**Kick-off: desktop six-axis robot arm**

Our robotics research group needs a small six-axis arm driven by stepper motors, for its own experiments in motion planning and for the courses that go with them. We will build 50 a year ourselves. It should be cheap: students will crash it, and we want one on every bench.

**Work**
- Carry 0.1 kg, gripper included. The load's centre lies up to 25 mm beyond the tool face and 10 mm off the tool's axis.
- Reach at least 270 mm from the base axis to the tool face.
- Pick from the bench: tool pointing straight down, its face 50 mm above the bench, 200 mm from the base axis.
- Turn at least 300° about the base axis.
- Every joint runs at 50°/s or more.

**Place**
- It stands free on a bench, with nothing clamped, and must not tip with the load at full reach in any direction. Its feet and base may take 320 x 250 mm.
- Between courses it is stored with the arm still assembled, in a slot 150 mm wide, 430 mm deep and 360 mm high.
- At most 5 kg, so that one person can carry it.
- Dry rooms at 15 to 30 °C, in sessions of two hours.

**Interfaces, already fixed**
- Our control box holds the drivers, the supply and the stop button. It gives 24 V, and the arm may draw 60 W in normal running. Its shielded lead ends in a 25-way D-sub socket.
- Our grippers fit four M3 threads on an 18 mm circle, with a 10 mm pilot recess.

**Upkeep**
- Lab staff must be able to change any motor or worn drive part with hand keys alone.

Processes and suppliers are open. Please come back with a layout, the joint loads, and an honest list of what still has to be tested.

**Design reasoning**

**What the joints must hold**

The worst pose is the arm stretched level. I allow these masses, estimates until parts are weighed: upper arm 0.62 kg at 50 mm from the shoulder axis, elbow 0.21 at 110, forearm 0.26 at 175, wrist 0.15 at 225, load 0.1 at 282. They sum to 0.16 kg·m, or 1.6 N m. The axes are J1 base, J2 shoulder, J3 elbow, J4 forearm roll, J5 wrist pitch and J6 tool.

| Joint | Static load, N m | Rated drive, N m |
|---|---|---|
| J2 | 1.6 | 3.5 |
| J3 | 0.5 | 1.2 |
| J4 | 0.053 | 0.08 |
| J5 | 0.046 | 0.05 |
| J6 | 0.010 | 0.015 |

J1 stands upright and only accelerates the arm; it has 1.2 N m. "Rated" is at most 70 % of holding torque at the running current, times the belt ratio.

**Reaching the bench and stretching out**

1. **Link lengths.** J2 lies 47 mm ahead of J1 and 142 above the bench. The upper arm is 110, J4 runs 20 above J3, the wrist centre is 118 along it, and the tool face 28 further. Stretched, that gives 304 mm from J1. The downward pick at 200 mm needs about 67° at the shoulder, 7° at the elbow and 16° at the wrist, all well inside the travel.

**Standing free, yet fitting the slot**

2. **Heavy motor behind J1.** The 1.05 kg shoulder motor sits 51 mm behind J1. The arm and load pull 1.34 kg x 168 mm one way, and the motor gives back 54 kg·mm. Over 3.8 kg, the centre of mass moves 45 mm from J1.
3. **Folding legs.** The 100 mm wide base has its feet only 42 mm off the centre line, so it would tip sideways. A fixed plate as wide as the slot, with feet near 65, leaves 20 mm. Four legs with feet 106 mm from their pivots leave about 34 mm, counting the base's own mass behind J1, and fold against the base for storage. Studs level them. Left folded, they let a stretched arm fall sideways, so springs must swing them out to a stop at their working angle as the arm is lifted from its slot, whose walls hold them in.

**Choosing motors and belts**

4. **J2: NEMA 23, 4.2:1.** Direct drive gives 1.9 x 1.8/2.8 x 0.7 = 0.86 N m, too little. A NEMA 17 on the same belt gives 0.55 x 0.7 x 4.2 = 1.6 N m at full current, with nothing left to accelerate. The NEMA 23 runs at 1.8 A of its 2.8 A, which cuts its copper heat to 41 % and helps the 60 W budget.
5. **3 mm pitch at J1 and J2.** The 84-tooth shoulder pulley has a 40.1 mm pitch radius, so 3.5 N m pulls 87 N. At 2 mm pitch the same teeth would see 131 N. Two 626 bearings press the runs inward and raise the pinion's wrap from about 148° to 215°. Their pins slide in reamed holes and the near brace keeps them in; pressed ones would have to be driven out.
6. **J3: NEMA 17 in the upper arm, 4.8:1.** It lies 38 mm from J2 and costs 0.14 N m there; on the elbow axis it would cost 0.40.
7. **Wrist.** J4 has a NEMA 11 at 3.125:1. J5 and J6 have NEMA 8 motors. Direct drive gives 0.016 N m: enough for J6, not for J5, which gets 46:14. The tool motor reaches back past the J5 axis and balances part of the load.

**Axes that are also cable ducts**

8. **Hollow joints.** Outside loops would wind up over 300° of base travel. So five cables rise through the 10.5 mm bore of the base post, four enter the shoulder tube, three the elbow tube and two the roll shaft. These only twist. The tool motor's cable crosses the wrist in a loop. Each cable has a plug at its motor, since a splice would have to be cut and made anew, and the ties are coated wire that untwists by hand.
9. **Base post.** At peak the shoulder puts 4.2 N m + 13 N x 0.047 m = 4.8 N m on J1. Two 6902 bearings 31.5 mm apart carry 152 N each. The steel post, 15 mm over a 10.5 mm bore, sees 4.8 N m / 252 mm³ = 19 MPa. Its bolts clamp plates, flange and aluminium sleeves, with no plastic between to creep.
10. **Shoulder axle.** A 10 x 8 stainless tube. With 150 N of belt load, the near bearing takes 133 N at 28.7 mm from the arm: 66 MPa. Both bearings slide in their seats and the braces hold them in; pressed ones would lock the arm between the cheeks.
11. **Stops.** There are no switches. J1 and J4 end on a dowel against a lug, J3 and J5 on a dowel in a groove, and J2 leans back onto the turret. The control box homes five joints on these; a gauge pin zeroes J6.

**Fifty a year: what is printed, cut and turned**

12. **Printed bodies.** There are 24 different plastic shapes; a mould for each won't pay back at 50 a year. Most are PETG; legs and upper arm are laid so that bending runs along their layers. Elbow block, forearm, fork cheek and wrist carrier are ASA, since they carry or enclose the small warm motors: a NEMA 8 makes 2 x 0.35² x 10 = 2.5 W.
13. **Metal where plastic would creep or wear.** Base plates and two motor plates are laser-cut 5052. Post, axles, spacers, roll shaft, hub, wrist pins and flange are turned.

**Making**
- Print; then bore the main bearing seats and ream axle and dowel holes, because a print doesn't hold those fits.
- Melt in brass inserts for M3 screws and for the feet's M5 studs.
- Cut the plates; drill and tap the top one; anodise both base plates black.
- Turn the post's bore, both seats and thread in one chucking.
- Mill the cable windows in both axles and tumble their edges.
- Buy motors, pinions, belts, bearings, wave washers, connectors and fasteners.

**Assembly**
1. Screw the spacers to the bottom plate; add housing, post and legs; close with the top plate.
2. Fit J1 bearings, pulley, idlers and shoulder motor to the turret; loop in both belts; lower it onto the post and tighten the nut.
3. Fit pedestal, cradle and base motor; slide them to tension the belt.
4. Build wrist and forearm. Build the elbow block, tension its roll belt, then screw the forearm to the hub.
5. Put the elbow motor into the upper arm; add side plate, shoulder pulley, elbow, belt and cover.
6. Lower the arm between the cheeks, push in the axle, add spacers and bearings, tension the belt with the jack screw, then fit both braces.
7. Thread and tie the cables, crimp contacts first and housings after. Fit the cable cover. Plug in the junction board and raise it into the base on its tray.

**Check against the brief**

| Target | Verdict |
|---|---|
| 0.1 kg load | Holds on paper at J2, J3, J4 and J6. Not shown at J5, which has only about 8 % left before friction, on estimated masses. To be tested; if friction takes the rest, J5 needs more current or a higher belt ratio |
| Reach 270 mm | Met: 304 mm |
| Downward pick at 200 mm | Met |
| 300° at the base | Met: 338°, keeping 2° off each stop; turned to the rear, a level arm must lift a little to clear the base motor |
| 50°/s | Slowest is J2 at 60°/s, 42 rpm at its motor. Torque at speed to be tested |
| No tipping | Missed as long as the legs can stay folded: their springs and stops are to be worked out. With the legs out, about 34 mm left at rest, on estimated masses. That resists 3.8 kg x 9.81 m/s² x 34 mm = 1.3 N m, but J2 has 3.5 - 1.6 = 1.9 N m to start or brake the arm: the control box must limit its acceleration, by how much is to be worked out. Hard stops to be tested |
| 320 x 250 mm on the bench | Met: 274 x 219 mm with the legs as drawn, where their missing stops must hold them |
| Slot 150 x 430 x 360 mm | Met: about 132 x 274 x 285 mm, with the legs pressed in, the upper arm leaned back on the turret and the forearm on its lower stop; without power it doesn't stay upright. Sliding it in against the leg springs is to be tried |
| 5 kg | Estimated at 3.7 kg; to be weighed |
| 24 V, 60 W | 24 V met; draw to be measured |
| Two-hour sessions at 30 °C | To be tested, wrist motors first |
| D-sub and gripper faces | Met: a 25-pole plug, and four M3 on an 18 mm circle round a 10 mm recess. The lead's pin order must still be asked of the group |
| Motors and drive parts by hand keys | Missed: all six motors unplug, but a new shoulder or elbow motor, or a new base, shoulder or elbow belt, means taking cable contacts out of their plugs. Cables loop through the far brace, which shuts in the shoulder motor, and fill the shoulder axle, which must come out before the elbow motor can. Tool-free spring terminals must replace the junction board's sockets, so that bare cores draw back through the bores; room for them is to be worked out |
| Cheap | Not costed; parts and hours must be priced before release |
| Crashes by students | Not shown: the gripper hangs on the tool motor's 4 mm shaft, whose bending in a hit at speed is to be worked out |

**Trade-offs that stay open**
- No brakes: with the power cut the arm sinks. The control box must short the shoulder and elbow windings to slow it; if it doesn't yet, it needs a contactor that does.
- No encoders: a lost step goes unnoticed until the next homing. The group has yet to say whether homing after each crash will do; if not, the motors need encoders.
- Homing starts only after the user sets the upper arm upright and the forearm level, each within 10°. From other poses links can meet before the stop. Hands still hold the arm at switch-on, so the control box must only hold its pose until a second press starts homing.
- Belts and joints are unsealed, which suits dry rooms only. A belt pulling 87 N traps fingers, so J1 and J2 need guards over their open runs. J1's must let the cradle in from above and J2's must let the arm swing; their shapes are to be worked out.

**Sinking arm, folded legs, open belts**

The model that follows still lacks the leg springs and their stops, belt guards and spring terminals, and the control box's three duties are unproven. All hold up its release.

design.py (build123d, millimetres) builds the pieces and their assembly, and ends with product, the parts list, where each made piece names the folder of its shop programs. Its other words: bodies: what moves as one, the first standing still; joins: how the copies of a body hold; joints: a tree, each at 0 in the pose drawn; stops: copies that meet at the end of a range; couples: gears, screws, belts and cables; cables: drawn only; order: each copy with the way it comes from, and how far; show: about six seconds of the product at work; yearly: how many are made in a year; spec: the ratings, loads, sizes and flows of such a product; drives: what moves each axis; tools: tool points with their payload. Part 1 of 4:

FILE: design.py
"""Desktop six-axis stepper robot arm with open timing belts and four folding legs."""

import math
from typing import NamedTuple

from build123d import *


# ---------------------------------------------------------------- axes and pose
SHOULDER_X, SHOULDER_Z = 47, 142  # J2 ahead of J1 and above the floor
UPPER_ARM = 110  # J2 to J3
ROLL_Y, ROLL_Z = 2.5, 20  # J4 beside the arm's plane and above J3
FOREARM = 118  # J3 to the wrist centre, along J4
TOOL_X = 28  # wrist centre to the tool flange's face
POSE = {"base": 7, "shoulder": 23, "elbow": 10.5, "roll": 25, "pitch": 15, "tool": 0}
# From hard stop to hard stop; the forward end of the shoulder and both ends of the tool are the controller's
TRAVEL = {"base": (-171, 171), "shoulder": (-74.4, 105), "elbow": (-85, 43), "roll": (-152, 152), "pitch": (-107, 107), "tool": (-180, 180)}

# ---------------------------------------------------------------- fits and fastenings
PLAY = 0.2  # between printed pieces, a side
LEAD_IN = 0.5  # chamfer at the mouth of a seat
BORE_EDGE, TUBE_EDGE = 0.4, 0.25  # chamfers of turned pieces
PRESS, PUSH = 0.06, 0.02  # of a printed seat on its bearing, on the diameter; a wave washer shifts a ring that is a push fit
FIT = 0.02  # a reamed hole is so much over a pin that slides in it, and so much under one that is pressed in
CLEAR = {2: 2.4, 2.5: 2.9, 3: 3.4, 4: 4.5, 5: 5.5}  # clearance holes, ISO 273 medium
HEAD_ROOM, FLANGED_ROOM = {3: 6.2, 4: 8.4}, 7.4  # counterbores, and that of a flanged M3
KEY_WAY = 5  # lets a hexagon key through
DOG_D, DOG_L, DOG_HOLE = 2, 0.9, 2.1  # the point of an M3 to ISO 4028, and its hole in an axle
DOWEL_D, DOWEL_L, DOWEL_EDGE, STOP_GROOVE = 3, 10, 0.3, (3.4, 3)  # the groove in which a stop dowel runs: width, depth
INSERT_D, INSERT_L, INSERT_HOLE = 4, 4, 5.5  # M3 heat-set insert, and the depth of its hole
BOSS_D = 9  # round an insert
SLIT_W = 1.6  # relief slits beside bearing seats
PEG_D, PEG_L, PEG_HOLE = 4, 3, 5
BEARINGS = {"6902": (15, 28, 7, 19.2), "6000": (10, 26, 8, 15.1), "6800": (10, 19, 5, 12.9), "688": (8, 16, 5, 10.6), "626": (6, 19, 6, 10.2)}  # bore, outside, width, over the inner ring
BASE_SPRING, ROLL_SPRING = (27.6, 23, 0.3, 1.4), (18.6, 15.3, 0.25, 1)  # wave washers behind an outer ring: outside, bore, sheet, working height


# ---------------------------------------------------------------- motors and belts
class Stepper(NamedTuple):
    """A NEMA stepper motor; its flange lies on z = 0 and its shaft points to +z."""
    side: float
    length: float
    pitch: float  # of the four screw holes
    screw: float
    deep: float  # of the tapped holes; 0 for through holes
    pilot: float
    pilot_h: float
    shaft: float
    shaft_l: float
    flat: float  # depth of the flat on the shaft
    front: float  # end caps
    rear: float
    corner: float  # chamfer of the caps
    stack_corner: float  # chamfer of the laminations


NEMA23 = Stepper(56.4, 76, 47.14, 4, 0, 38.1, 1.6, 8, 21, 0.5, 5, 11, 3, 4)
NEMA17 = Stepper(42.3, 48, 31, 3, 4.5, 22, 2, 5, 24, 0.5, 8, 9, 4, 7)
NEMA11 = Stepper(28, 28, 23, 2.5, 2.5, 22, 2, 5, 20, 0.5, 6, 8, 1.5, 2.5)
NEMA8 = Stepper(20, 38, 16, 2, 2.5, 15, 1.5, 4, 15, 0.5, 5, 6, 1, 2)
NUT_ROOM, NUT_ROOM_R = (4.2, 3.6), 2.5  # the corner reliefs of the NEMA 23 keep its nuts from turning
LAMINATION_PITCH, LAMINATION_GROOVE = 3, 0.3
WIRE_D = 1.2
PLUG_W, SMALL_PLUG_W, SMALL_PLUG_L, PLUG_T = 16, 8, 5, 2.8  # a motor's socket with its plug


class Tooth(NamedTuple):
    """A belt's tooth form, and the pulleys that go with it."""
    pitch: float
    back: float  # belt outside the pitch line
    land: float  # pulley's tips inside the pitch line
    half: tuple  # half a belt tooth: along, deep
    groove_r: float
    groove_deep: float
    flange_t: float  # of the pinion
    face: float


GT2 = Tooth(2, 0.376, 0.254, ((0.216, 0.706), (0.481, 0.471), (0.68, 0)), 0.7, 0.78, 1, 7)
GT3 = Tooth(3, 0.889, 0.381, ((0.324, 1.06), (0.72, 0.71), (1.02, 0)), 1.05, 1.17, 1.2, 7.3)
BELT_W = 6
TAKE_UP = 1.5  # how far a motor slides past its drawn place, to tighten its belt
IDLER_D, IDLER_W = BEARINGS["626"][1:3]  # an idler is a ball bearing as large as the pinion


class Drive:
    """One belt stage: a printed pulley at the origin, a bought pinion on +x, and an endless belt that is taut round both."""

    def __init__(self, tooth, teeth, pinion_teeth, loop, flange_d, hub_d, hub_l, idlers=()):
        self.tooth, self.teeth, self.pinion_teeth, self.loop, self.idlers = tooth, teeth, pinion_teeth, loop, idlers
        self.flange_d, self.hub_d, self.hub_l = flange_d, hub_d, hub_l  # of the pinion
        self.r1, self.r2 = (n * tooth.pitch / (2 * math.pi) for n in (teeth, pinion_teeth))
        self.centres = loop * tooth.pitch / 2
        for _ in range(40):
            self.centres -= (sum(run + wrap for _, _, _, run, wrap in self.spans()) - loop * tooth.pitch) / 2

    def spans(self):
        """Clockwise round the loop, for each wheel: centre, pitch radius (negative for an idler), heading and length of the run that arrives, length of the wrap."""
        idlers = [(centre, -IDLER_D / 2 - self.tooth.back) for centre in self.idlers]
        wheels = [*idlers[:1], ((self.centres, 0), self.r2), *idlers[1:], ((0, 0), self.r1)]
        runs = []
        for (a, ra), (b, rb) in zip(wheels[-1:] + wheels, wheels):
            lean = math.asin((rb - ra) / math.dist(a, b))
            runs.append((math.atan2(b[1] - a[1], b[0] - a[0]) + lean, math.dist(a, b) * math.cos(lean)))
        return [(centre, r, heading, run, r * (heading - leaves) % (2 * math.pi * abs(r))) for (centre, r), (heading, run), (leaves, _) in zip(wheels, runs, runs[1:] + runs)]


BASE_DRIVE = Drive(GT3, 96, 20, 150, 22, 14, 7.5)
SHOULDER_DRIVE = Drive(GT3, 84, 20, 131, 22, 16, 5.5, idlers=((84, 19), (91, -11.5)))
ELBOW_DRIVE = Drive(GT2, 96, 20, 134, 16, 16, 5)
ROLL_DRIVE = Drive(GT2, 50, 16, 68, 13, 13, 5)  # its runs pass inside the motor's lower screws
PITCH_DRIVE = Drive(GT2, 46, 14, 90, 12, 12, 5)

# ---------------------------------------------------------------- base
PLATE_T, PLATE_GAP = 4, 20
PLATE_X, PLATE_L, PLATE_W, PLATE_ARCH = -53, 243, 100, 15.5  # middle, straight side, width, rise of the arched ends
BOTTOM_Z = 10  # on dome nuts
GAP_Z0 = BOTTOM_Z + PLATE_T
GAP_Z1 = GAP_Z0 + PLATE_GAP
TOP_Z = GAP_Z1 + PLATE_T
PIVOT_DX, PIVOT_Y = 115, 42
NOTCH_Y, NOTCH_R = 46.5, 4.9  # takes the foot of a folded leg

LEG_L, LEG_FOOT, LEG_HUB_R, LEG_TIP_W, LEG_H = 114, 106, 8, 8.5, 19.4
TRUSS_FROM, TRUSS_PITCH, TRUSS_W, TRUSS_H, TRUSS_COUNT = 15.5, 9, 12.4, 14, 10
TRUSS_R = 0.35  # in the windows' corners
LEGS = {"rear right leg": (-1, -1, 27.5), "front right leg": (1, -1, 32), "rear left leg": (-1, 1, 36), "front left leg": (1, 1, 32)}  # end, side, degrees open
LEG_FOLDED = 2.3
PIVOT_SLEEVE, WAVE_WASHER = (8, 5.3, PLATE_GAP), (14, 8.2, 0.15, PLATE_GAP - LEG_H)  # outside, bore, (sheet,) height
PLATE_BUSH, POST_BUSH = (8, 6, PLATE_T, 12), (12, 10, 6, 18)  # seat, bore, length, flange
FOOT_STUD_Z = 25  # the tip feet are screwed out as far as the pivot feet
FOOT_INSERT_D, FOOT_INSERT_L = 6, 6

SPACER_HALF, SPACER_INSET, SPACER_WALL, SPACER_FLOOR = 32.5, 1, 3, 1.6
SPACER_STEP_X, SPACER_SPINE_Y = -101, -16  # where the right side steps in to the spine
SPACER_PORT = (17, 9, 3.6)  # height above the floor, width, height of the opening at the rear
FRONT_SPACER_X = 56
HOUSING_W, HOUSING_R, HOUSING_ROOM, HOUSING_GATE = 44, 10, 15, 12
BUSH_FLANGE_T, BUSH_REST_D, BUSH_REST_Y = 1, 7, 6.5  # two posts keep the plate's bush in
SADDLE_X, SADDLE, TIE_SLOT = -30, (6, 6, 3.6), (3.5, 2)  # for a cable tie 2.5 wide
PAD_X, PAD_W, PAD_T = -46, 43, 5
BASE_STOP_R, BASE_LUG_L, BASE_LUG_H = 26, 8, 4.5  # a dowel under the base pulley meets a lug on the pad

POST_FLANGE_D, POST_FLANGE_T, POST_NECK_D, POST_BORE, POST_TOP, POST_THREAD = 40, 4, 18, 10.5, 102.5, 6
POST_BOLT_R, POST_NUT = 15.5, (15, 19, 3)
POST_Z = GAP_Z1 - POST_FLANGE_T
POST_SLEEVE = (7, 4.3, POST_Z - GAP_Z0)  # outside, bore, length: the post's bolts clamp metal only
BASE_BEARING_Z = (59.5, 91)
POST_SPACER = (18, 15.1, BASE_BEARING_Z[1] - BASE_BEARING_Z[0] - BEARINGS["6902"][2])  # outside, bore, length
BASE_BELT_Z = 53

BASE_MOTOR_X, BASE_MOTOR_Z = -BASE_DRIVE.centres, 66
PEDESTAL_T, PEDESTAL_HALF, PEDESTAL_REAR, PEDESTAL_ARCH, PEDESTAL_FRONT, PEDESTAL_R = 5, 35, 32.5, 13.5, 33.5, 10
RING_R, RING_WALL, RING_TOP = 28.5, 3, 65
DUCT_X, DUCT_D, DUCT_BORE = -34.5, 10, 5  # behind the motor's axis
CRADLE_T, CRADLE_LEG_W, CRADLE_LEG_R = 4, 11.6, 30
LUG, LUG_T, LUG_SEAT, LUG_TRAVEL = 26.5, 7, 3, 3

BOARD_X, BOARD_Y, BOARD_Z = -67, 9.5, 15.6  # junction board; a D-sub hood 17 thick passes between the plates
BOARD_L, BOARD_W, BOARD_T, BOARD_R = 64, 39, 1.6, 2
HATCH_X, HATCH_Y, HATCH_R = (BOARD_X - BOARD_L / 2 - 1, BOARD_X + BOARD_L / 2 + 1), (BOARD_Y - BOARD_W / 2 - 1, 36.5), 2  # the board drops out through it
TRAY_X, TRAY_Y, TRAY_T, TRAY_R = (-111.5, -23), (-15, 38.5), 2, 5  # the tray's flange under the bottom plate
TRAY_SPIGOT = 3
DSUB_HOLES, DSUB_SETBACK, DSUB_FLANGE, DSUB_DEEP, DSUB_EAR = 47.1, 9.12, (53.1, 12.5), 12.3, 2.4  # D-sub 25, IEC 60807
DSUB_PITCH, DSUB_ROWS, DSUB_DRILL = 2.77, 2.84, 1
SOCKET_SIZE, SOCKET_PITCH, SOCKET_DRILL, PLUG_H = (12.4, 5.75, 7), 2.5, 0.95, 9.8  # JST XH, four poles
SOCKETS = {"base": (-16, -1), "shoulder": (0, -1), "elbow": (16, -1), "roll": (-16, -13), "pitch": (0, -13), "tool": (16, -13)}
FIRST_PIN = {"elbow": 1, "shoulder": 5, "base": 9, "tool": 14, "pitch": 18, "roll": 22}  # of the base connector
BOARD_HOLES = [(s * 28, -15.5) for s in (-1, 1)]
DSUB_SCREWS = [(s * DSUB_HOLES / 2, BOARD_W / 2 - DSUB_SETBACK) for s in (-1, 1)]

# ---------------------------------------------------------------- turret
TURRET_Z0, DECK_Z, TURRET_HALF = 62, 122, 47
DECK_X0, DECK_X1 = -16, 26
DECK_NOTCH_Y, DECK_NOTCH_R = 30.5, 39  # room for the upper arm's far wall
TOE = ((DECK_X1, 92), (50, 88), (62, 82), (69, 73.5), (72, TURRET_Z0))
TOE_GROOVE = ((61, 78), (64, 74.5), (66, 69))
MOTOR_PLATE_X, MOTOR_PLATE_R, SHOULDER_MOTOR_Y, SHOULDER_MOTOR_Z, SHOULDER_TRAVEL = -82, 9, -28, 92, 2.5
SHOULDER_MOTOR_X = SHOULDER_X - math.sqrt(SHOULDER_DRIVE.centres ** 2 - (SHOULDER_Z - SHOULDER_MOTOR_Z) ** 2)
SHOULDER_BELT_Y, SHOULDER_PASSAGE = -40.5, (-45, -33)
IDLER_BOSS_D, IDLER_LUG_D, IDLER_ROOM = 9.5, 13, 0.4
MOTOR_NUT, MOTOR_NUT_Y = (4, 7, 3.2), -31  # under the belt: thread, across flats, height; its seat
JACK_Y, JACK_Z, JACK_L = -19, 100, 16  # the screw that pushes the shoulder motor back
CHEEK_T, CHEEK_HEAD_R = 8, 21.8
CHEEK_LIP, CHEEK_LIP_D = 1.2, 22  # the J2 bearings stop on it
SHOULDER_BEARING_Y = TURRET_HALF + CHEEK_LIP
HEEL_X, HEEL_R, HEEL_SLOPE, HEEL_RUN = 27, 25, 45, 20
CHEEK_FRONT = ((60, 126), (54.5, 101), (54, 84), (57, 71), (65, TURRET_Z0))
CHEEK_GROOVE_R, CHEEK_GROOVE_W, CHEEK_GROOVE_DEEP, CHEEK_GROOVE_TO = 16, 2, 1, 53
TUNNEL_Z, TUNNEL_D, TUNNEL_MOUTH = 113.5, 11, 15
SHOULDER_PLUG_Y = (37, 42)  # the shoulder motor's socket
BASE_PULLEY_Z, BASE_FLANGE_D, BASE_FLANGE_T, BASE_PULLEY_HUB, PULLEY_RIM, PULLEY_SPOKE = 48, 94, 1.5, 62, 5, 4

BRACE_T, BRACE_RING_X, BRACE_RING_R, BRACE_HOLE_R, BRACE_ROUND = 10.6, -51, 30, 20.5, 8.5
BRACE_WEB = ((-28, 88.5), (2, 103.5), (19.5, 124), (29, 124))
IDLER_TAB = (13, 3)  # on the near brace, over the lower idler's pin: diameter, thickness
HEXAGON_R, HEXAGON_INNER_R, HEXAGON_ROUND = 33, 24.2, 4.5
HEXAGON_BREAK = 0.4  # off its corners
CUP_COUNT, CUP_R, CUP_D, CUP_RING_W, CUP_SINK, CUP_BLEND, CUP_NECK = 7, 17.3, 9.6, 1.4, 0.2, 0.45, 5
CAP_Y0, CAP_Y1, CAP_BOSS_Y, CAP_BOSS = 42.5, 51, 33, 13

# ---------------------------------------------------------------- upper arm, about J2
ARM_HALF = 24.5
ROOT_TOP, ROOT_KNEE, ROOT_TOE, ROOT_Z, ROOT_ROUND, ROOT_FAR_Y = 20.5, 4, 16, -14.5, 12, 45.5
NEAR_Y, NEAR_WALL, FAR_Y0, FAR_Y1, FAR_PLATE, WALL_TOP = -23.5, 6, 29.5, 43, 3.5, 82.5
BAR_Z0, BAR_Z1, BAR_T, SEAM = 60.5, 77.5, 4, 0.4
BAR_X = SEAM - ARM_HALF
NEAR_WALL_TOP = ((BAR_X, 81), (-20.5, 81), (-15, 92), (17.5, 92), (ARM_HALF, WALL_TOP))
NEAR_SILL = 29.5
GRILLE_X0, GRILLE_X1, GRILLE_Z = 2 * SEAM - ARM_HALF, -22.5, 30
GRILLE_SLOTS, GRILLE_SLOT_W, GRILLE_SLOT_Y = ((51.5, 11), (44.5, 24), (37.5, 35)), 4.4, 24  # height of the far end, length
WEB_Z0, WEB_Z1 = 73, 76
WINDOW_Y, WINDOW_Z = (33.3, 40.3), (60.7, 72.5)
CABLE_WAY_Y = (-7, 9)
LID_T, LID_Y, LID_Z, LID_R, LID_EAR, LID_TIE_Z = 2, (-19.5, 17.5), (5, 64), 3, 7, 12.5  # the cable cover ends under the folded forearm
ELBOW_MOTOR_Z, ELBOW_TRAVEL, ELBOW_BELT_Y = UPPER_ARM - ELBOW_DRIVE.centres, 2.5, 37
MOTOR_ROOM = NEMA17.side / 2 + 0.45
SIDE_T, SIDE_HALF, SIDE_FOOT_R, SIDE_SPIGOT = 5.4, 14, 19, 2.5
SIDE_Y = NEAR_Y - SIDE_T
VENT_Z, VENT_L, VENT_W = (45.5, 53.3), 25.4, 5.2
DISC_D, DISC_T, DISC_HOLES, DISC_HOLE_R, DISC_SEAT = 44, 3, 7, 14.7, 1.2
COVER_T, COVER_HALF, COVER_Z, COVER_HEAD_R, COVER_BOSS_D, COVER_LIP = 3.5, 19.5, 24, 29, 26, 1
SHOULDER_PULLEY_Y, SHOULDER_FLANGE_D, SHOULDER_FLANGE_T, SHOULDER_PULLEY_W = -46.5, 80.5, 1.5, 11.5
SHOULDER_DOG_Y, ELBOW_DOG_Y, ELBOW_DOG_TILT, ELBOW_AXLE_Y = 30, -13, 35, 5
SHOULDER_AXLE = (10, 8, 113, 6, 14, 2, SHOULDER_DOG_Y, 0)  # outside, bore, length; cable window: width, length, middle; the dog's hole: from the middle, degrees from the window
ELBOW_AXLE = (8, 6, 92, 5, 12, 14, ELBOW_DOG_Y - ELBOW_AXLE_Y, 90 + ELBOW_DOG_TILT)
SHOULDER_BUSH, SMALL_BUSH = (8, 7, 4, 9.6), (6, 5, 3, 7.6)  # where the cables enter the axles and the roll shaft
SHOULDER_SPACER = (14.5, 10.1, 4.2)  # outside, bore, length
ELBOW_STOP_R = 25  # a dowel in the belt cover runs in a groove of the elbow pulley
PIVOT_SPACER = (10.5, 8.1, 8)
END_PLAY = 0.1

# ---------------------------------------------------------------- elbow block, about J3
BARREL_R, BARREL_Y0, BARREL_Y1, BARREL_WALL, BARREL_END = 31, -17, 28.9, 2.5, 8
SCOOP = ((-27.6, 14.1), (-26.5, 8.3), (-22.8, 4.5), (-18.5, -1), (-17, -7), (-16, -26.5))
BLOCK_X0, BLOCK_X1, BLOCK_HALF, BLOCK_Z0, BLOCK_Z1, BLOCK_R = -29.5, 8, 18.5, 14, 33, 3
LIP_T, LIP_Z, LIP_NOTCH = 3, 36.5, 17
MAST_X, MAST_Z, MAST_R, ROLL_TRAVEL, ROLL_TAKE_UP = 0, 70, 4.5, 1.5, 2.5
MOTOR_PLATE_T, CLAMP_PLATE_W, CLAMP_PLATE_R = 2, 29, 3  # aluminium under the screws of the roll and pitch motors
TIE_TUNNEL, TIE_TUNNEL_AT = (2.4, 4), (-17.5, 7.5)  # inner and outer radius; its place on the block
SKIRT_ROWS, SKIRT_TRIANGLE, SKIRT_PITCH, SKIRT_Y = (-10.8, -21), (7.1, 8.2), 7.6, 5.5
ROLL_MOTOR_Z, ROLL_BELT_X = ROLL_Z + ROLL_DRIVE.centres, 20
ROLL_BEARING_X = (-26, 3)
ELBOW_PULLEY_Y1, ELBOW_PULLEY_HUB = 41.5, 52
ROLL_SHAFT_X0, ROLL_SHAFT_X1, ROLL_SHAFT_BORE, ROLL_NOSE, ROLL_HEAD, ROLL_THREAD = -32.5, 38, 6, (11, 2), (14, 4), 14
ROLL_KEY, ROLL_KEY_Z = 5, (5, 18)  # hexagon socket inside the bore
ROLL_RECESS = (8, 1.5)  # sinks the bush's flange, so that the cables pass the upper arm at the rear stop of J3
ROLL_SPACER = (12.8, 10.1, ROLL_BEARING_X[1] - ROLL_BEARING_X[0] - BEARINGS["6800"][2])
ROLL_PULLEY_X, ROLL_FLANGE_D, ROLL_FLANGE_X = 12, 42, 23.5
ROLL_PITCH, ROLL_STOP_R, ROLL_LUG_R, ROLL_LUG_H = 1, 13.5, (10, 14.7), 3  # a dowel in the block meets a lug on the roll pulley
HUB_D, HUB_L, HUB_THREAD, HUB_PLAY, HUB_SEAT = 28, 12, 11, 0.04, 15.5  # the roll hub's body, and the depth of its seat in the forearm
HUB_BOLT_R, HUB_SCREW_X, HUB_SCREW_R, HUB_TAPPED = 10, 32, 19, 6.5

# ---------------------------------------------------------------- forearm, along J4 from J3
DRUM_X0, DRUM_X1, DRUM_R = 27, 42, 28
BODY_X1, BODY_HALF, ROOF_Z, ROOF_HALF, ROOF_SLOPE, KEEL_SLOPE = 80, 23, 25, 11, 31, 41
ROOF_GROOVES, ROOF_GROOVE_R, ROOF_GROOVE_DEEP = (51, 68), 3.8, 2.4
FORK_Y, FORK_X0, FORK_ROOT, FORK_R, FORK_CHAMFER, FAR_CHAMFER = 34, 43.5, 10.8, 17, 4, 2.5
PITCH_MOTOR_X, PITCH_MOTOR_Y, PITCH_BELT_Y, PITCH_TRAVEL = FOREARM - PITCH_DRIVE.centres, 15.4, 26.8, 1.5
PITCH_PLATE_W, PITCH_PLATE_H, PITCH_PLATE_EAR = 22, 37, 14.3
FRONT_WALL_X, FAR_CHEEK_X = 72, 36.5
AIR_X, AIR_Y, AIR_TOP = (44, 74), (-21, 8), 14  # the room round the pitch motor, open below
CHANNEL_HALF, CHANNEL_Z, TIE_BAR_X, TIE_BAR_Z = 8, 18, (75, 78), (4, 8)  # lets the warm air out toward the wrist, and the tool motor's cable
CHEEK_SCREW_X, CHEEK_DOWEL_X, CHEEK_PAD = (42.5, 76), (39.5, 82.5), 8
PITCH_STOP_R = 12  # a dowel in the near cheek runs in a groove of the carrier
PITCH_BEARING_Y = 27.3  # inner face

# ---------------------------------------------------------------- wrist, about J5
CARRIER_HALF, CARRIER_R, CARRIER_TAIL, CARRIER_CORNER, CARRIER_NOSE = 20, 16.3, -30, -22.5, 13
CARRIER_GROOVES, CARRIER_TRIANGLES, CARRIER_TRIANGLE = (-19, -14), (-18, 7.5), (7, 7)
TOOL_MOTOR_X = 10
PITCH_PULLEY_Y1, PITCH_CUP_D, PITCH_CUP_Y, PITCH_BOSS_D = 30.3, 20.6, 25.8, 19.6
PIN_D, PIN_L, PIN_HEAD, PIN_STEP = 8, 21, (13, 1.2), (10.4, 0.4)
FLANGE_D, FLANGE_T, FLANGE_HUB_D, FLANGE_L, FLANGE_PILOT, FLANGE_HOLE_R, FLANGE_SCREW_Z = 24, 5, 14, 14.5, (10, 2), 9, 4.5
ZERO_PIN_D, ZERO_PIN_R = 2, 10  # a gauge pin through flange and carrier zeroes J6; the same hole clocks a tool

# ---------------------------------------------------------------- the links' frames
X, Y, Z = Vector(1, 0, 0), Vector(0, 1, 0), Vector(0, 0, 1)
BASE = Location()
TURRET = Rot(0, 0, POSE["base"])
ARM = TURRET * Pos(SHOULDER_X, 0, SHOULDER_Z) * Rot(0, POSE["shoulder"], 0)
ELBOW = ARM * Pos(0, 0, UPPER_ARM) * Rot(0, POSE["elbow"], 0)
FORE = ELBOW * Pos(0, ROLL_Y, ROLL_Z) * Rot(POSE["roll"], 0, 0)
WRIST = FORE * Pos(FOREARM, 0, 0) * Rot(0, POSE["pitch"], 0)
TOOL = WRIST * Rot(POSE["tool"], 0, 0)
FRAMES = {"base": BASE, "turret": TURRET, "upper arm": ARM, "elbow block": ELBOW, "forearm": FORE, "wrist": WRIST, "flange": TOOL}


def polar(r, degrees, centre=(0, 0)):
    return centre[0] + r * math.cos(math.radians(degrees)), centre[1] + r * math.sin(math.radians(degrees))


def square(half, centre=(0, 0)):
    return [(centre[0] + a * half, centre[1] + b * half) for a in (-1, 1) for b in (-1, 1)]


def circle_of(count, r, start, centre=(0, 0)):
    return [polar(r, start + k * 360 / count, centre) for k in range(count)]


def spots(points, at, out):
    """Places on a face that looks along out; points lie on the other two axes, and each place's z points out."""
    k = [abs(v) for v in out].index(1)
    return [Location(Plane((*p[:k], at, *p[k:]), x_dir=Y if k == 0 else X, z_dir=out)) for p in points]


class Fixing(NamedTuple):
    """A set of like screws. Their heads bear at seat; host is the printed copy whose inserts begin at face."""
    screw: str
    body: str
    points: list
    out: Vector
    seat: float
    host: str = ""
    face: float = 0
    tilt: float = 0  # about the link's y


class Pinning(NamedTuple):
    """A set of like dowels. They sit so deep in the copy host, and the rest stands out of its face. All are pressed in but the idlers' pins, which slide."""
    body: str
    host: str
    points: list
    out: Vector
    face: float
    deep: float
    piece: str = "Dowel"


PIVOTS = [(PLATE_X + end * PIVOT_DX, hand * PIVOT_Y) for end, hand, _ in LEGS.values()]
LUGS = square(LUG, (BASE_MOTOR_X, 0))
POST_BOLTS = circle_of(4, POST_BOLT_R, 45)
CUPS = circle_of(CUP_COUNT, CUP_R, 90, (SHOULDER_X, SHOULDER_Z))
SHOULDER_BOLTS = square(NEMA23.pitch / 2, (SHOULDER_MOTOR_X, SHOULDER_MOTOR_Z))
SHOULDER_HEADING = math.degrees(math.atan2(SHOULDER_MOTOR_Z - SHOULDER_Z, SHOULDER_MOTOR_X - SHOULDER_X))
IDLERS = [polar(across, SHOULDER_HEADING + 90, polar(along, SHOULDER_HEADING, (SHOULDER_X, SHOULDER_Z))) for along, across in SHOULDER_DRIVE.idlers]
IDLER_Y = SHOULDER_BELT_Y + IDLER_W / 2
BRACE_PEGS = [(-11, 110), polar(25, 200, (BRACE_RING_X, SHOULDER_MOTOR_Z))]
BRACE_Y = TURRET_HALF + BRACE_T
CHEEK_Y = TURRET_HALF + CHEEK_T
ON_BOARD = lambda points: [(BOARD_X + x, BOARD_Y + y) for x, y in points]

FIX = {
    "pivots": Fixing("Button screw M5x32", "base", PIVOTS, Z, TOP_Z),
    "rear spacer": Fixing("Button screw M3x8", "base", LUGS[:3], -Z, BOTTOM_Z, "Rear spacer-1", GAP_Z0),
    "tray": Fixing("Button screw M3x10", "base", [LUGS[3], (LUGS[3][0], -8), (-28, LUG), (-28, -10)], -Z, BOTTOM_Z - TRAY_T, "Rear spacer-1", GAP_Z0),
    "front spacer": Fixing("Button screw M3x8", "base", [(68, -22), (68, 22)], -Z, BOTTOM_Z, "Front spacer-1", GAP_Z0),
    "board": Fixing("Button screw M3x5", "base", ON_BOARD(BOARD_HOLES), Z, BOARD_Z + BOARD_T, "Board tray-1", BOARD_Z),
    "connector": Fixing("Button screw M3x8", "base", ON_BOARD(DSUB_SCREWS), Z, BOARD_Z + BOARD_T + DSUB_EAR, "Board tray-1", BOARD_Z),
    "post": Fixing("Button screw M4x35", "base", POST_BOLTS, Z, TOP_Z),
    "pad": Fixing("Button screw M3x6", "base", [(-30, -12), (-30, 12)], Z, TOP_Z + 2.4),
    "lugs": Fixing("Cap screw M3x16", "base", LUGS, Z, TOP_Z + PEDESTAL_T + LUG_SEAT, "Rear spacer-1", GAP_Z1),
    "base motor": Fixing("Button screw M3x8", "base", square(NEMA17.pitch / 2, (BASE_MOTOR_X, 0)), -Z, BASE_MOTOR_Z - CRADLE_T),
    "base pulley": Fixing("Button screw M3x8", "turret", [(a * 10, b * 23) for a in (-1, 1) for b in (-1, 1)], -Z, TURRET_Z0 - 4, "Turret-1", TURRET_Z0),
    "shoulder motor": Fixing("Button screw M4x30", "turret", SHOULDER_BOLTS[:3], -Y, 2.5 - TURRET_HALF),
    "shoulder motor, in the belt": Fixing("Cap screw M4x12", "turret", SHOULDER_BOLTS[3:], Y, SHOULDER_MOTOR_Y + NEMA23.front),  # from the far side, where the belt doesn't cover it
    "jack": Fixing("Set screw M3x16", "turret", [(JACK_Y, JACK_Z)], X, SHOULDER_MOTOR_X + NEMA23.side / 2 + JACK_L, "Turret-1", DECK_X0 + INSERT_L),
    "near brace": Fixing("Countersunk screw M3x6", "turret", CUPS, -Y, CUP_SINK - BRACE_Y, "Turret-1", -CHEEK_Y),
    "far brace": Fixing("Countersunk screw M3x6", "turret", CUPS, Y, BRACE_Y - CUP_SINK, "Turret-1", CHEEK_Y),
    "shoulder pulley": Fixing("Cap screw M3x16", "upper arm", [(a * 10, b * 8.5) for a in (-1, 1) for b in (-1, 1)], -Y, NEAR_Y - 12, "Upper arm-1", NEAR_Y),
    "shoulder axle": Fixing("Dog screw M3x16", "upper arm", [(SHOULDER_DOG_Y, 0)], X, SHOULDER_AXLE[0] / 2 - DOG_L + 16, "Upper arm-1", 20),
    "cable cover": Fixing("Button screw M3x6", "upper arm", [(13.5, 9), (LID_Y[0] + LID_EAR / 2, 66.5)], X, ARM_HALF + LID_T, "Upper arm-1", ARM_HALF),
    "side plate": Fixing("Button screw M3x8", "upper arm", [(-8, 67.5), (8, 67.5)], Y, NEAR_Y + 4, "Side plate-1", NEAR_Y),
    "elbow motor": Fixing("Flanged screw M3x6", "upper arm", square(NEMA17.pitch / 2, (0, ELBOW_MOTOR_Z)), Y, FAR_Y0 + 2),
    "cover": Fixing("Button screw M3x6", "upper arm", [(-15, 38), (15, 38), (0, 72.5)], Y, FAR_Y1 + 1.8, "Upper arm-1", FAR_Y1),
    "disc": Fixing("Button screw M3x6", "upper arm", circle_of(DISC_HOLES, DISC_HOLE_R, 90, (0, UPPER_ARM)), -Y, SIDE_Y - DISC_SEAT, "Side plate-1", SIDE_Y),
    "elbow pulley": Fixing("Button screw M3x8", "elbow block", [(0, 19), (0, -19), (-12, 0)], Y, BARREL_Y1 + 3.9, "Elbow block-1", BARREL_Y1),
    "elbow axle": Fixing("Dog screw M3x6", "elbow block", [(ELBOW_DOG_Y, 0)], X, ELBOW_AXLE[0] / 2 - DOG_L + 6, "Elbow block-1", 9, ELBOW_DOG_TILT),
    "roll motor": Fixing("Cap screw M2.5x12", "elbow block", square(NEMA11.pitch / 2, (ROLL_Y, ROLL_MOTOR_Z)), X, BLOCK_X1 + MOTOR_PLATE_T),
    "roll pulley": Fixing("Cap screw M3x16", "forearm", circle_of(2, HUB_BOLT_R, 135), X, DRUM_X0 + HUB_L, "Roll pulley-1", DRUM_X0),
    "forearm, below": Fixing("Flanged screw M3x10", "forearm", [(HUB_SCREW_X, 0)], -Z, -HUB_SCREW_R),
    "forearm, far side": Fixing("Flanged screw M3x10", "forearm", [(HUB_SCREW_X, 0)], Y, HUB_SCREW_R),
    "pitch motor": Fixing("Cap screw M2x4", "forearm", square(NEMA8.pitch / 2, (PITCH_MOTOR_X, 0)), Y, PITCH_MOTOR_Y + MOTOR_PLATE_T),
    "pitch plate": Fixing("Button screw M3x6", "forearm", [(PITCH_MOTOR_X, s * PITCH_PLATE_EAR) for s in (-1, 1)], Y, PITCH_MOTOR_Y + MOTOR_PLATE_T, "Forearm-1", PITCH_MOTOR_Y),
    "fork cheek": Fixing("Button screw M3x8", "forearm", [(CHEEK_SCREW_X[0], -5), (CHEEK_SCREW_X[0], 5), (CHEEK_SCREW_X[1], 0)], Y, BODY_HALF + 4, "Forearm-1", BODY_HALF),
    "wrist pins": Fixing("Set screw M3x12", "wrist", [(0, -14), (0, 14)], -Z, -BEARINGS["688"][0] / 2 - 12, "Wrist carrier-1", -15),
    "tool motor": Fixing("Cap screw M2x5", "wrist", square(NEMA8.pitch / 2), X, CARRIER_NOSE),
}
DOWEL_SIZES = {"Dowel": (DOWEL_D, DOWEL_L), "Pulley dowel": (4, 20), "Idler pin": (BEARINGS["626"][0], 16)}
PINS = {
    "idlers": Pinning("turret", "Turret-1", IDLERS, -Y, -TURRET_HALF, DOWEL_SIZES["Idler pin"][1], "Idler pin"),
    "shoulder pulley": Pinning("upper arm", "Shoulder pulley-1", [(-15, 0), (15, 0)], Y, SIDE_Y, 8, "Pulley dowel"),  # through the side plate into the arm
    "cover": Pinning("upper arm", "Upper arm-1", [(-15.5, 45), (15.5, 45)], Y, FAR_Y1, DOWEL_L - COVER_T),
    "elbow pulley": Pinning("elbow block", "Elbow block-1", [(-10, -16)], Y, BARREL_Y1, DOWEL_L / 2),
    "fork cheek": Pinning("forearm", "Forearm-1", [(x, 0) for x in CHEEK_DOWEL_X], Y, BODY_HALF, DOWEL_L / 2),
    "base stop": Pinning("turret", "Base pulley-1", [(BASE_STOP_R, 0)], -Z, BASE_PULLEY_Z, 6),
    "elbow stop": Pinning("upper arm", "Belt cover-1", [(0, UPPER_ARM - ELBOW_STOP_R)], -Y, FAR_Y1, 6),
    "roll stop": Pinning("elbow block", "Elbow block-1", [(ROLL_Y - ROLL_STOP_R, ROLL_Z)], X, BLOCK_X1, 6.5),
    "pitch stop": Pinning("forearm", "Forearm-1", [(FOREARM - PITCH_STOP_R, 0)], Y, -BODY_HALF, DOWEL_L / 2),
}


# ================================================================ features that many pieces share
ABOVE = (Align.CENTER, Align.CENTER, Align.MIN)
BELOW = (Align.CENTER, Align.CENTER, Align.MAX)
CUT = Mode.SUBTRACT


def level(z):
    """Sketch in x and y; extrudes up."""
    return Plane.XY.offset(z)


def side(y):
    """Sketch in x and z; extrudes toward -y."""
    return Plane.XZ.offset(-y)


def cross(x):
    """Sketch in y and z; extrudes toward +x."""
    return Plane.YZ.offset(x)


def block(xs, ys, zs, mode=Mode.ADD):
    with Locations(tuple(sum(span) / 2 for span in (xs, ys, zs))):
        Box(*(abs(span[1] - span[0]) for span in (xs, ys, zs)), mode=mode)


def bosses(points, at, out, d, height):
    with Locations(spots(points, at, out)):
        Cylinder(d / 2, height, align=ABOVE)


def holes(points, at, out, d, depth, lead_in=0):
    with Locations(spots(points, at, out)):
        Cylinder(d / 2, depth, align=BELOW, mode=CUT)
        if lead_in:
            Cone(d / 2, d / 2 + lead_in, lead_in, align=BELOW, mode=CUT)


def slots(points, at, out, d, depth, travel, back=0):
    """Holes that are drawn out by the vector travel, and by the length back the other way."""
    for place in spots(points, at, out):
        with BuildSketch(Plane(place.position + (travel - travel.normalized() * back) / 2, x_dir=travel, z_dir=out)) as slot:
            SlotCenterToCenter(travel.length + back, d)
        extrude(slot.sketch, amount=-depth, mode=CUT)


def screw_holes(fix, d, below, above=0, travel=None):
    """Clearance under the heads of a set of screws, and counterbores over them. With travel they are slots that slacken and tighten a belt."""
    head = FLANGED_ROOM if fix.screw.startswith("Flanged") else HEAD_ROOM.get(d)
    for out, size, depth in ((fix.out, CLEAR[d], below), (-fix.out, head, above)):
        if depth and travel:
            slots(fix.points, fix.seat, out, size, depth, travel, TAKE_UP)
        elif depth:
            holes(fix.points, fix.seat, out, size, depth)


def dowel_seats(name):
    """The reamed holes that a set of dowels is pressed into, as holes() takes them."""
    pin = PINS[name]
    return pin.points, pin.face, pin.out, DOWEL_SIZES[pin.piece][0] - FIT, pin.deep + 1


def dowel_holes(name, at=None):
    """The reamed holes that slide over them, from the face at."""
    pin = PINS[name]
    (d, length), at = DOWEL_SIZES[pin.piece], pin.face if at is None else at
    return pin.points, at, -pin.out, d + FIT, length - pin.deep - abs(at - pin.face) + 1


def stop_lug(radii, r, middle, travel):
    """A sector that a dowel on the radius r meets after so much travel either way."""
    half = 180 - travel - math.degrees(math.asin(DOWEL_D / 2 / r))
    with BuildSketch() as lug:
        Circle(radii[1])
        Circle(radii[0], mode=CUT)
        add(outline((0, 0), *(polar(2 * radii[1], middle + s * half) for s in (-1, 1))), mode=Mode.INTERSECT)
    return lug.sketch


def stop_groove(r, start, travel):
    """An arc whose ends meet a dowel on the radius r; start is its angle with the joint at zero."""
    play = math.degrees((STOP_GROOVE[0] - DOWEL_D) / 2 / r)
    first, last = start + travel[0] + play, start + travel[1] - play
    with BuildSketch() as groove:
        SlotArc(Edge.make_three_point_arc(*(polar(r, a) for a in (first, (first + last) / 2, last))), STOP_GROOVE[0])
    return groove.sketch


def tie_tunnel(point, along):
    """A half ring under a face, for a cable tie round the cables that run along over it."""
    with BuildSketch(Plane(Vector(point) - along * TIE_SLOT[0] / 2, z_dir=along)) as ring:
        Circle(TIE_TUNNEL[1])
        Circle(TIE_TUNNEL[0], mode=CUT)
    extrude(ring.sketch, amount=TIE_SLOT[0], mode=CUT)


def insert_holes(fix, depth=INSERT_HOLE):
    holes(fix.points, fix.face, fix.out, INSERT_D, depth)


def set_screw_holes(fix, below, above):
    """An insert at the foot of an access hole, and clearance down to the shaft."""
    with Locations(Rot(0, fix.tilt, 0)):
        insert_holes(fix, INSERT_L)
        holes(fix.points, fix.face, fix.out, CLEAR[3], below)
        holes(fix.points, fix.face, -fix.out, KEY_WAY, above)


def bearing_seat(point, at, out, name, sunk=0, tight=PRESS):
    holes([point], at, out, BEARINGS[name][1] - tight, BEARINGS[name][2] + sunk, LEAD_IN)


def toothed(drive, teeth=None):
    """The outline of a pulley, with a groove on +x."""
    tooth, teeth = drive.tooth, teeth or drive.teeth
    tips = teeth * tooth.pitch / (2 * math.pi) - tooth.land
    with BuildSketch() as wheel:
        Circle(tips)
        with PolarLocations(tips - tooth.groove_deep + tooth.groove_r, teeth):
            Circle(tooth.groove_r, mode=CUT)
    return wheel.sketch


def hull(a, ra, b, rb):
    """Two circles and what lies between their outer tangents."""
    heading = math.degrees(math.atan2(b[1] - a[1], b[0] - a[0]))
    turn = math.degrees(math.acos((ra - rb) / math.dist(a, b)))
    a1, a2, b1, b2 = (polar(r, heading + s * turn, c) for c, r in ((a, ra), (b, rb)) for s in (1, -1))
    with BuildSketch() as shape:
        with BuildLine():
            ThreePointArc(a1, polar(-ra, heading, a), a2)
            Line(a2, b2)
            ThreePointArc(b2, polar(rb, heading, b), b1)
            Line(b1, a1)
        make_face()
    return shape.sketch


def outline(*points):
    """A polygon, whichever way round its corners are given."""
    area = sum(p[0] * q[1] - q[0] * p[1] for p, q in zip(points, points[1:] + points[:1]))
    with BuildSketch() as shape:
        Polygon(*(points if area > 0 else points[::-1]), align=None)
    return shape.sketch


def rounded(xs, ys, r, inset=0):
    with BuildSketch() as shape:
        with Locations((sum(xs) / 2, sum(ys) / 2)):
            RectangleRounded(xs[1] - xs[0] - 2 * inset, ys[1] - ys[0] - 2 * inset, r - inset)
    return shape.sketch


def truss(start, middle, pitch, width, height, count, up):
    """A row of triangles that point up and down in turn; the first points up if up is 1."""
    with BuildSketch() as row:
        for k in range(count):
            u, tip = start + k * pitch, up * (-1) ** k * height / 2
            add(outline((u - width / 2, middle - tip), (u + width / 2, middle - tip), (u, middle + tip)))
        fillet(row.vertices(), TRUSS_R)
    return row.sketch


def turned(*profile):
    """A body of revolution about z, from corners (radius, z)."""
    with BuildPart() as body:
        with BuildSketch(Plane.XZ):
            add(outline(*profile))
        revolve(axis=Axis.Z)
    return body.part


def bored(profile, bore, edge=BORE_EDGE):
    """A turned outside with a through bore, chamfered at both ends."""
    r, length = bore / 2, profile[-1][1]
    return turned((r, edge), (r + edge, 0), *profile, (r + edge, length), (r, length - edge))

# ================================================================ base
ARCH_R = (PLATE_W ** 2 / 4 + PLATE_ARCH ** 2) / (2 * PLATE_ARCH)
ARCH_X = PLATE_L / 2 + PLATE_ARCH - ARCH_R  # centres of the arched ends, from the plates' middle
MOUTH = DSUB_FLANGE[0] / 2 + 1.5
SLEEVE_SEATS = (POST_BOLTS, GAP_Z0, -Z, POST_SLEEVE[0] - PRESS, POST_SLEEVE[2])
NOTCHES = [(x - end * LEG_FOOT, hand * NOTCH_Y) for (x, _), (end, hand, _) in zip(PIVOTS, LEGS.values())]


def arched(half, inset=0):
    """The plates' outline, or a narrower one whose ends lie further in."""
    r = ARCH_R - inset
    reach = ARCH_X + math.sqrt(r * r - half * half)
    with BuildSketch() as shape:
        with BuildLine():
            for end in (-1, 1):
                ThreePointArc((PLATE_X + end * reach, -half), (PLATE_X + end * (ARCH_X + r), 0), (PLATE_X + end * reach, half))
                Line((PLATE_X - reach, end * half), (PLATE_X + reach, end * half))
        make_face()
    return shape.sketch


def make_bottom_plate():
    with BuildPart() as plate:
        with BuildSketch():
            add(arched(PLATE_W / 2))
            for x, y in NOTCHES:
                with Locations((x, y + math.copysign(NOTCH_R, y))):
                    SlotCenterToCenter(2 * NOTCH_R, 2 * NOTCH_R, rotation=90, mode=CUT)
            add(rounded(HATCH_X, HATCH_Y, HATCH_R), mode=CUT)
        extrude(amount=PLATE_T)
        for points, d in ((PIVOTS, 5), (POST_BOLTS, 4), ([p for name in ("rear spacer", "tray", "front spacer") for p in FIX[name].points], 3)):
            holes(points, PLATE_T, Z, CLEAR[d], PLATE_T)
    return plate.part


def make_top_plate():
    with BuildPart() as plate:
        extrude(arched(PLATE_W / 2), amount=PLATE_T, dir=Z)
        for points, d in ((PIVOTS, 5), (POST_BOLTS, 4), (LUGS, 3)):
            holes(points, PLATE_T, Z, CLEAR[d], PLATE_T)
        holes([(0, 0)], PLATE_T, Z, POST_NECK_D + 2 * PLAY, PLATE_T)
        holes(FIX["pad"].points, PLATE_T, Z, 3, PLATE_T)  # tapped M3
        holes([(BASE_MOTOR_X + DUCT_X, 0)], PLATE_T, Z, PLATE_BUSH[0], PLATE_T)  # for the base motor's cable
    return plate.part


def make_rear_spacer():
    """The curved block at the rear and the spine behind J1: a room for the junction board and the cables."""
    front = -HOUSING_W / 2 - PLAY
    with BuildPart() as spacer:
        for wall, z, mode in ((0, GAP_Z0, Mode.ADD), (SPACER_WALL, GAP_Z0 + SPACER_FLOOR, CUT)):
            with BuildSketch(level(z)) as plan:
                add(arched(SPACER_HALF - wall, SPACER_INSET + wall))
                step, spine = SPACER_STEP_X - wall, SPACER_SPINE_Y + wall
                add(outline((step, -PLATE_W), (step, spine), (front - wall, spine), (front - wall, PLATE_W), (PLATE_L, PLATE_W), (PLATE_L, -PLATE_W)), mode=CUT)
                fillet(plan.vertices().sort_by_distance((step, -SPACER_HALF, 0))[0], 5 - wall)
            extrude(amount=GAP_Z1 - z, mode=mode)
        bosses(LUGS, GAP_Z0, Z, BOSS_D, PLATE_GAP)
        bosses(FIX["tray"].points[1:], GAP_Z0, Z, BOSS_D - 1, 7)
        for name in ("rear spacer", "tray", "lugs"):
            insert_holes(FIX[name])
        bosses([(BASE_MOTOR_X + DUCT_X, s * BUSH_REST_Y) for s in (-1, 1)], GAP_Z0, Z, BUSH_REST_D, PLATE_GAP - BUSH_FLANGE_T)
        with Locations((SADDLE_X, 0, GAP_Z0 + SPACER_FLOOR)):
            Box(*SADDLE, align=ABOVE)
            Box(TIE_SLOT[0], SADDLE[1], TIE_SLOT[1], align=ABOVE, mode=CUT)
        block(HATCH_X, (HATCH_Y[0], SPACER_HALF - SPACER_WALL), (GAP_Z0, GAP_Z1), CUT)
        block((BOARD_X - MOUTH, BOARD_X + MOUTH), (SPACER_HALF - SPACER_WALL, SPACER_HALF), (GAP_Z0, GAP_Z1), CUT)  # for the connector
        block((front - SPACER_WALL, front), (-HOUSING_GATE / 2, HOUSING_GATE / 2), (GAP_Z0 + SPACER_FLOOR, GAP_Z1), CUT)  # cable way to the post
        with BuildSketch(cross(PLATE_X - PLATE_L / 2 - PLATE_ARCH)):
            with Locations((0, SPACER_PORT[0] + 0.5)):
                Ellipse(SPACER_PORT[1] / 2, SPACER_PORT[2] / 2)
        extrude(amount=2 * SPACER_WALL, mode=CUT)
    return spacer.part


def make_board_tray():
    """Closes the hatch, and comes out below with the board on it."""
    with BuildPart() as tray:
        with BuildSketch(level(BOTTOM_Z)):
            add(rounded(TRAY_X, TRAY_Y, TRAY_R))
        extrude(amount=-TRAY_T)
        with BuildSketch(level(BOTTOM_Z)):
            add(rounded(HATCH_X, HATCH_Y, HATCH_R, 1.5 * PLAY))
        extrude(amount=TRAY_SPIGOT)
        bosses(FIX["board"].points + FIX["connector"].points, BOTTOM_Z, Z, BOSS_D - 1, BOARD_Z - BOTTOM_Z)
        block((BOARD_X - MOUTH + 0.5, BOARD_X + MOUTH - 0.5), (SPACER_HALF - SPACER_WALL, SPACER_HALF), (BOTTOM_Z, BOARD_Z))  # sill under the connector
        insert_holes(FIX["board"])
        insert_holes(FIX["connector"])
        screw_holes(FIX["tray"], 3, TRAY_T)
    return tray.part


def make_front_spacer():
    with BuildPart() as spacer:
        with BuildSketch(level(GAP_Z0)):
            add(arched(SPACER_HALF, SPACER_INSET))
            add(outline((-PLATE_L, -PLATE_W), (FRONT_SPACER_X, -PLATE_W), (FRONT_SPACER_X, PLATE_W), (-PLATE_L, PLATE_W)), mode=CUT)
        extrude(amount=PLATE_GAP)
        with BuildSketch(level(GAP_Z0 + SPACER_FLOOR)):
            with Locations((FRONT_SPACER_X + 13, 0)):
                RectangleRounded(20, 32, 4)
        extrude(amount=PLATE_GAP, mode=CUT)
        insert_holes(FIX["front spacer"])
    return spacer.part


def make_post_housing():
    """Stands between the plates under J1 and holds the four sleeves that carry the post's flange. It is clear of flange and top plate."""
    top, floor = GAP_Z1 - PLAY, POST_Z - 1.5 * PLAY
    with BuildPart() as housing:
        with BuildSketch(level(GAP_Z0)):
            RectangleRounded(HOUSING_W, HOUSING_W, HOUSING_R)
            Circle(HOUSING_ROOM / 2, mode=CUT)
        extrude(amount=top - GAP_Z0)
        holes([(0, 0)], top, Z, POST_FLANGE_D + 2 * PLAY, top - floor, LEAD_IN)
        holes([(0, 0)], POST_Z, Z, POST_BUSH[3] + 1, BUSH_FLANGE_T + PLAY)  # keeps the post's bush in
        holes(*SLEEVE_SEATS, DOWEL_EDGE)
        block((-HOUSING_W / 2, 0), (-HOUSING_GATE / 2, HOUSING_GATE / 2), (GAP_Z0, POST_Z - 2.6), CUT)
    return housing.part

def make_post_pad():
    """Surrounds the heads of the post's bolts, and carries the stop of J1."""
    top = TOP_Z + PAD_T
    with BuildPart() as pad:
        with BuildSketch(level(TOP_Z)):
            with Locations((PAD_X / 2, 0)):
                SlotCenterToCenter(-PAD_X, PAD_W)
        extrude(amount=PAD_T)
        with BuildSketch(level(top)):
            add(stop_lug((BASE_STOP_R - BASE_LUG_L / 2, BASE_STOP_R + BASE_LUG_L / 2), BASE_STOP_R, 180, TRAVEL["base"][1]))
        extrude(amount=BASE_LUG_H)
        holes([(0, 0)], TOP_Z, -Z, POST_NECK_D + 2 * PLAY, PAD_T, LEAD_IN)
        holes(POST_BOLTS, top, Z, HEAD_ROOM[4], PAD_T)
        screw_holes(FIX["pad"], 3, PAD_T, PAD_T)
    return pad.part


POST_PROFILE = (  # radius, z from the flange's underside; the seats take 6902 bearings, the thread is M15x1
    (POST_FLANGE_D / 2 - LEAD_IN, 0), (POST_FLANGE_D / 2, LEAD_IN), (POST_FLANGE_D / 2, POST_FLANGE_T), (POST_NECK_D / 2, POST_FLANGE_T),
    (POST_NECK_D / 2, BASE_BEARING_Z[0] - POST_Z), (BEARINGS["6902"][0] / 2, BASE_BEARING_Z[0] - POST_Z),
    (BEARINGS["6902"][0] / 2, POST_TOP - POST_Z - 0.7), (BEARINGS["6902"][0] / 2 - 0.7, POST_TOP - POST_Z))


def make_base_post():
    with BuildPart() as post:
        add(bored(POST_PROFILE, POST_BORE))
        holes([(0, 0)], 0, -Z, POST_BUSH[0], POST_BUSH[2] + 0.5, BORE_EDGE)
        holes(POST_BOLTS, 0, -Z, CLEAR[4], POST_FLANGE_T)
    return post.part


def make_leg():
    """About its pivot, pointing along +x."""
    taper = math.degrees(math.asin((LEG_HUB_R - LEG_TIP_W / 2) / LEG_L))
    with BuildPart() as leg:
        with BuildSketch():
            with BuildLine():
                hub = ThreePointArc(polar(LEG_HUB_R, 90 - taper), (-LEG_HUB_R, 0), polar(LEG_HUB_R, taper - 90))
                Polyline(hub @ 1, (LEG_L, -LEG_TIP_W / 2), (LEG_L, LEG_TIP_W / 2), hub @ 0)
            make_face()
        extrude(amount=LEG_H, dir=Z)
        with BuildSketch(side(LEG_HUB_R)):
            add(truss(TRUSS_FROM, LEG_H / 2 + 0.3, TRUSS_PITCH, TRUSS_W, TRUSS_H, TRUSS_COUNT, -1))
        extrude(amount=2 * LEG_HUB_R, mode=CUT)
        holes([(0, 0)], LEG_H, Z, PIVOT_SLEEVE[0] + 0.3, LEG_H)
        holes([(LEG_FOOT, 0)], LEG_H, Z, CLEAR[5] - 0.2, LEG_H)
        holes([(LEG_FOOT, 0)], 0, -Z, FOOT_INSERT_D, FOOT_INSERT_L)
    return leg.part


def make_pedestal():
    """About the base motor's axis. A foot plate, and a ring that is open toward the turret."""
    top = TOP_Z + PEDESTAL_T
    with BuildPart() as pedestal:
        with BuildSketch(level(TOP_Z)) as foot:
            with BuildLine():
                rear = ThreePointArc((-PEDESTAL_REAR, PEDESTAL_HALF), (-PEDESTAL_REAR - PEDESTAL_ARCH, 0), (-PEDESTAL_REAR, -PEDESTAL_HALF))
                Polyline(rear @ 1, (PEDESTAL_FRONT, -PEDESTAL_HALF), (PEDESTAL_FRONT, PEDESTAL_HALF), rear @ 0)
            make_face()
            fillet(foot.vertices().group_by(Axis.X)[-1], PEDESTAL_R)
            Circle(BASE_DRIVE.flange_d / 2 + 2, mode=CUT)
        extrude(amount=PEDESTAL_T)
        with BuildSketch(level(top)):
            Circle(RING_R)
            with Locations((DUCT_X + DUCT_D / 2, 0)):
                SlotCenterToCenter(DUCT_D, DUCT_D)
            Circle(RING_R - RING_WALL, mode=CUT)
            for turn in (-45, 45):
                Rectangle(4 * RING_R, CRADLE_LEG_W + 2 * PLAY, rotation=turn, mode=CUT)
            add(outline((0, 0), (RING_R, -RING_R), (2 * RING_R, 0), (RING_R, RING_R)), mode=CUT)
        extrude(amount=RING_TOP - top)
        holes([(DUCT_X, 0)], RING_TOP, Z, DUCT_BORE, RING_TOP - TOP_Z)
        slots([(x - LUG_TRAVEL / 2, y) for x, y in square(LUG)], top, Z, CLEAR[3], PEDESTAL_T, X * LUG_TRAVEL)
    return pedestal.part


def make_cradle():
    """About the base motor's axis. It slides with the pedestal to tension the belt."""
    foot, reach = TOP_Z + PEDESTAL_T, LUG * math.sqrt(2)
    with BuildPart() as cradle:
        with BuildSketch(level(foot)):
            for turn in (-45, 45):
                SlotCenterToCenter(2 * reach, CRADLE_LEG_W, rotation=turn)
        extrude(amount=LUG_T)
        with BuildSketch(level(foot)):
            for turn in (-45, 45):
                Rectangle(2 * CRADLE_LEG_R, CRADLE_LEG_W, rotation=turn)
        extrude(amount=BASE_MOTOR_Z - foot)
        holes([(0, 0)], foot, -Z, 2 * (RING_R - RING_WALL - PLAY), BASE_MOTOR_Z - foot)
        bosses([(0, 0)], BASE_MOTOR_Z, -Z, 2 * (RING_R - RING_WALL - PLAY), CRADLE_T)
        holes([(0, 0)], BASE_MOTOR_Z, Z, NEMA17.pilot + 2 * PLAY, CRADLE_T, LEAD_IN)  # NEMA 17 face
        holes(square(NEMA17.pitch / 2), BASE_MOTOR_Z, Z, CLEAR[3], CRADLE_T)
        with BuildSketch(level(BASE_BELT_Z)):  # the belt's way out
            add(hull((0, 0), BASE_DRIVE.r2 + 1.8, (BASE_DRIVE.centres, 0), BASE_DRIVE.r1 + 1.8))
        extrude(amount=BELT_W / 2 + 1, both=True, mode=CUT)
        lugs = [(x - LUG_TRAVEL / 2, y) for x, y in square(LUG)]
        slots(lugs, foot + LUG_T, Z, CLEAR[3], LUG_T, X * LUG_TRAVEL)
        slots(lugs, foot + LUG_T, Z, HEAD_ROOM[3], LUG_T - LUG_SEAT, X * LUG_TRAVEL)
    return cradle.part


DSUB_PINS = [((6 - k) * DSUB_PITCH, DSUB_SCREWS[0][1] - DSUB_ROWS / 2) for k in range(13)] + [((5.5 - k) * DSUB_PITCH, DSUB_SCREWS[0][1] + DSUB_ROWS / 2) for k in range(12)]
SOCKET_PINS = {name: [(x + (k - 1.5) * SOCKET_PITCH, y) for k in range(4)] for name, (x, y) in SOCKETS.items()}


def make_junction_board():
    with BuildPart() as board:
        with BuildSketch():
            RectangleRounded(BOARD_L, BOARD_W, BOARD_R)
        extrude(amount=BOARD_T)
        holes(BOARD_HOLES + DSUB_SCREWS, BOARD_T, Z, 3.2, BOARD_T)
        holes(DSUB_PINS, BOARD_T, Z, DSUB_DRILL, BOARD_T)
        holes(sum(SOCKET_PINS.values(), []), BOARD_T, Z, SOCKET_DRILL, BOARD_T)
    return board.part


# ================================================================ turret
J2 = (SHOULDER_X, SHOULDER_Z)
HEEL = (HEEL_X, TURRET_Z0 + HEEL_R)
IDLER_WAY = Vector(SHOULDER_MOTOR_X - IDLERS[1][0], 0, SHOULDER_MOTOR_Z - IDLERS[1][1])
IDLER_SEATS = (IDLERS, -TURRET_HALF, -Y, DOWEL_SIZES["Idler pin"][0] + FIT, DOWEL_SIZES["Idler pin"][1])  # the pins slide, and the near brace keeps them in


def cheek_outline(grow=0):
    with BuildSketch() as cheek:
        with BuildLine():
            heel = ThreePointArc((HEEL_X, TURRET_Z0), polar(HEEL_R, 180, HEEL), polar(HEEL_R, 90 + HEEL_SLOPE, HEEL))
            shin = PolarLine(heel @ 1, HEEL_RUN, HEEL_SLOPE)
            neck = TangentArc(shin @ 1, polar(CHEEK_HEAD_R - 2, 200, J2), tangent=shin % 1)
            Line(neck @ 1, CHEEK_FRONT[0])
            ThreePointArc(*CHEEK_FRONT[:3])
            ThreePointArc(*CHEEK_FRONT[2:])
            Line(CHEEK_FRONT[-1], heel @ 0)
        make_face()
        with Locations(J2):
            Circle(CHEEK_HEAD_R)
        if grow:
            offset(amount=grow)
    return cheek.sketch


def motor_plate_outline(front):
    with BuildSketch() as plate:
        add(outline((MOTOR_PLATE_X, TURRET_Z0), (front, TURRET_Z0), (front, DECK_Z), (MOTOR_PLATE_X, DECK_Z)))
        fillet(plate.vertices().group_by(Axis.X)[0], MOTOR_PLATE_R)
    return plate.sketch
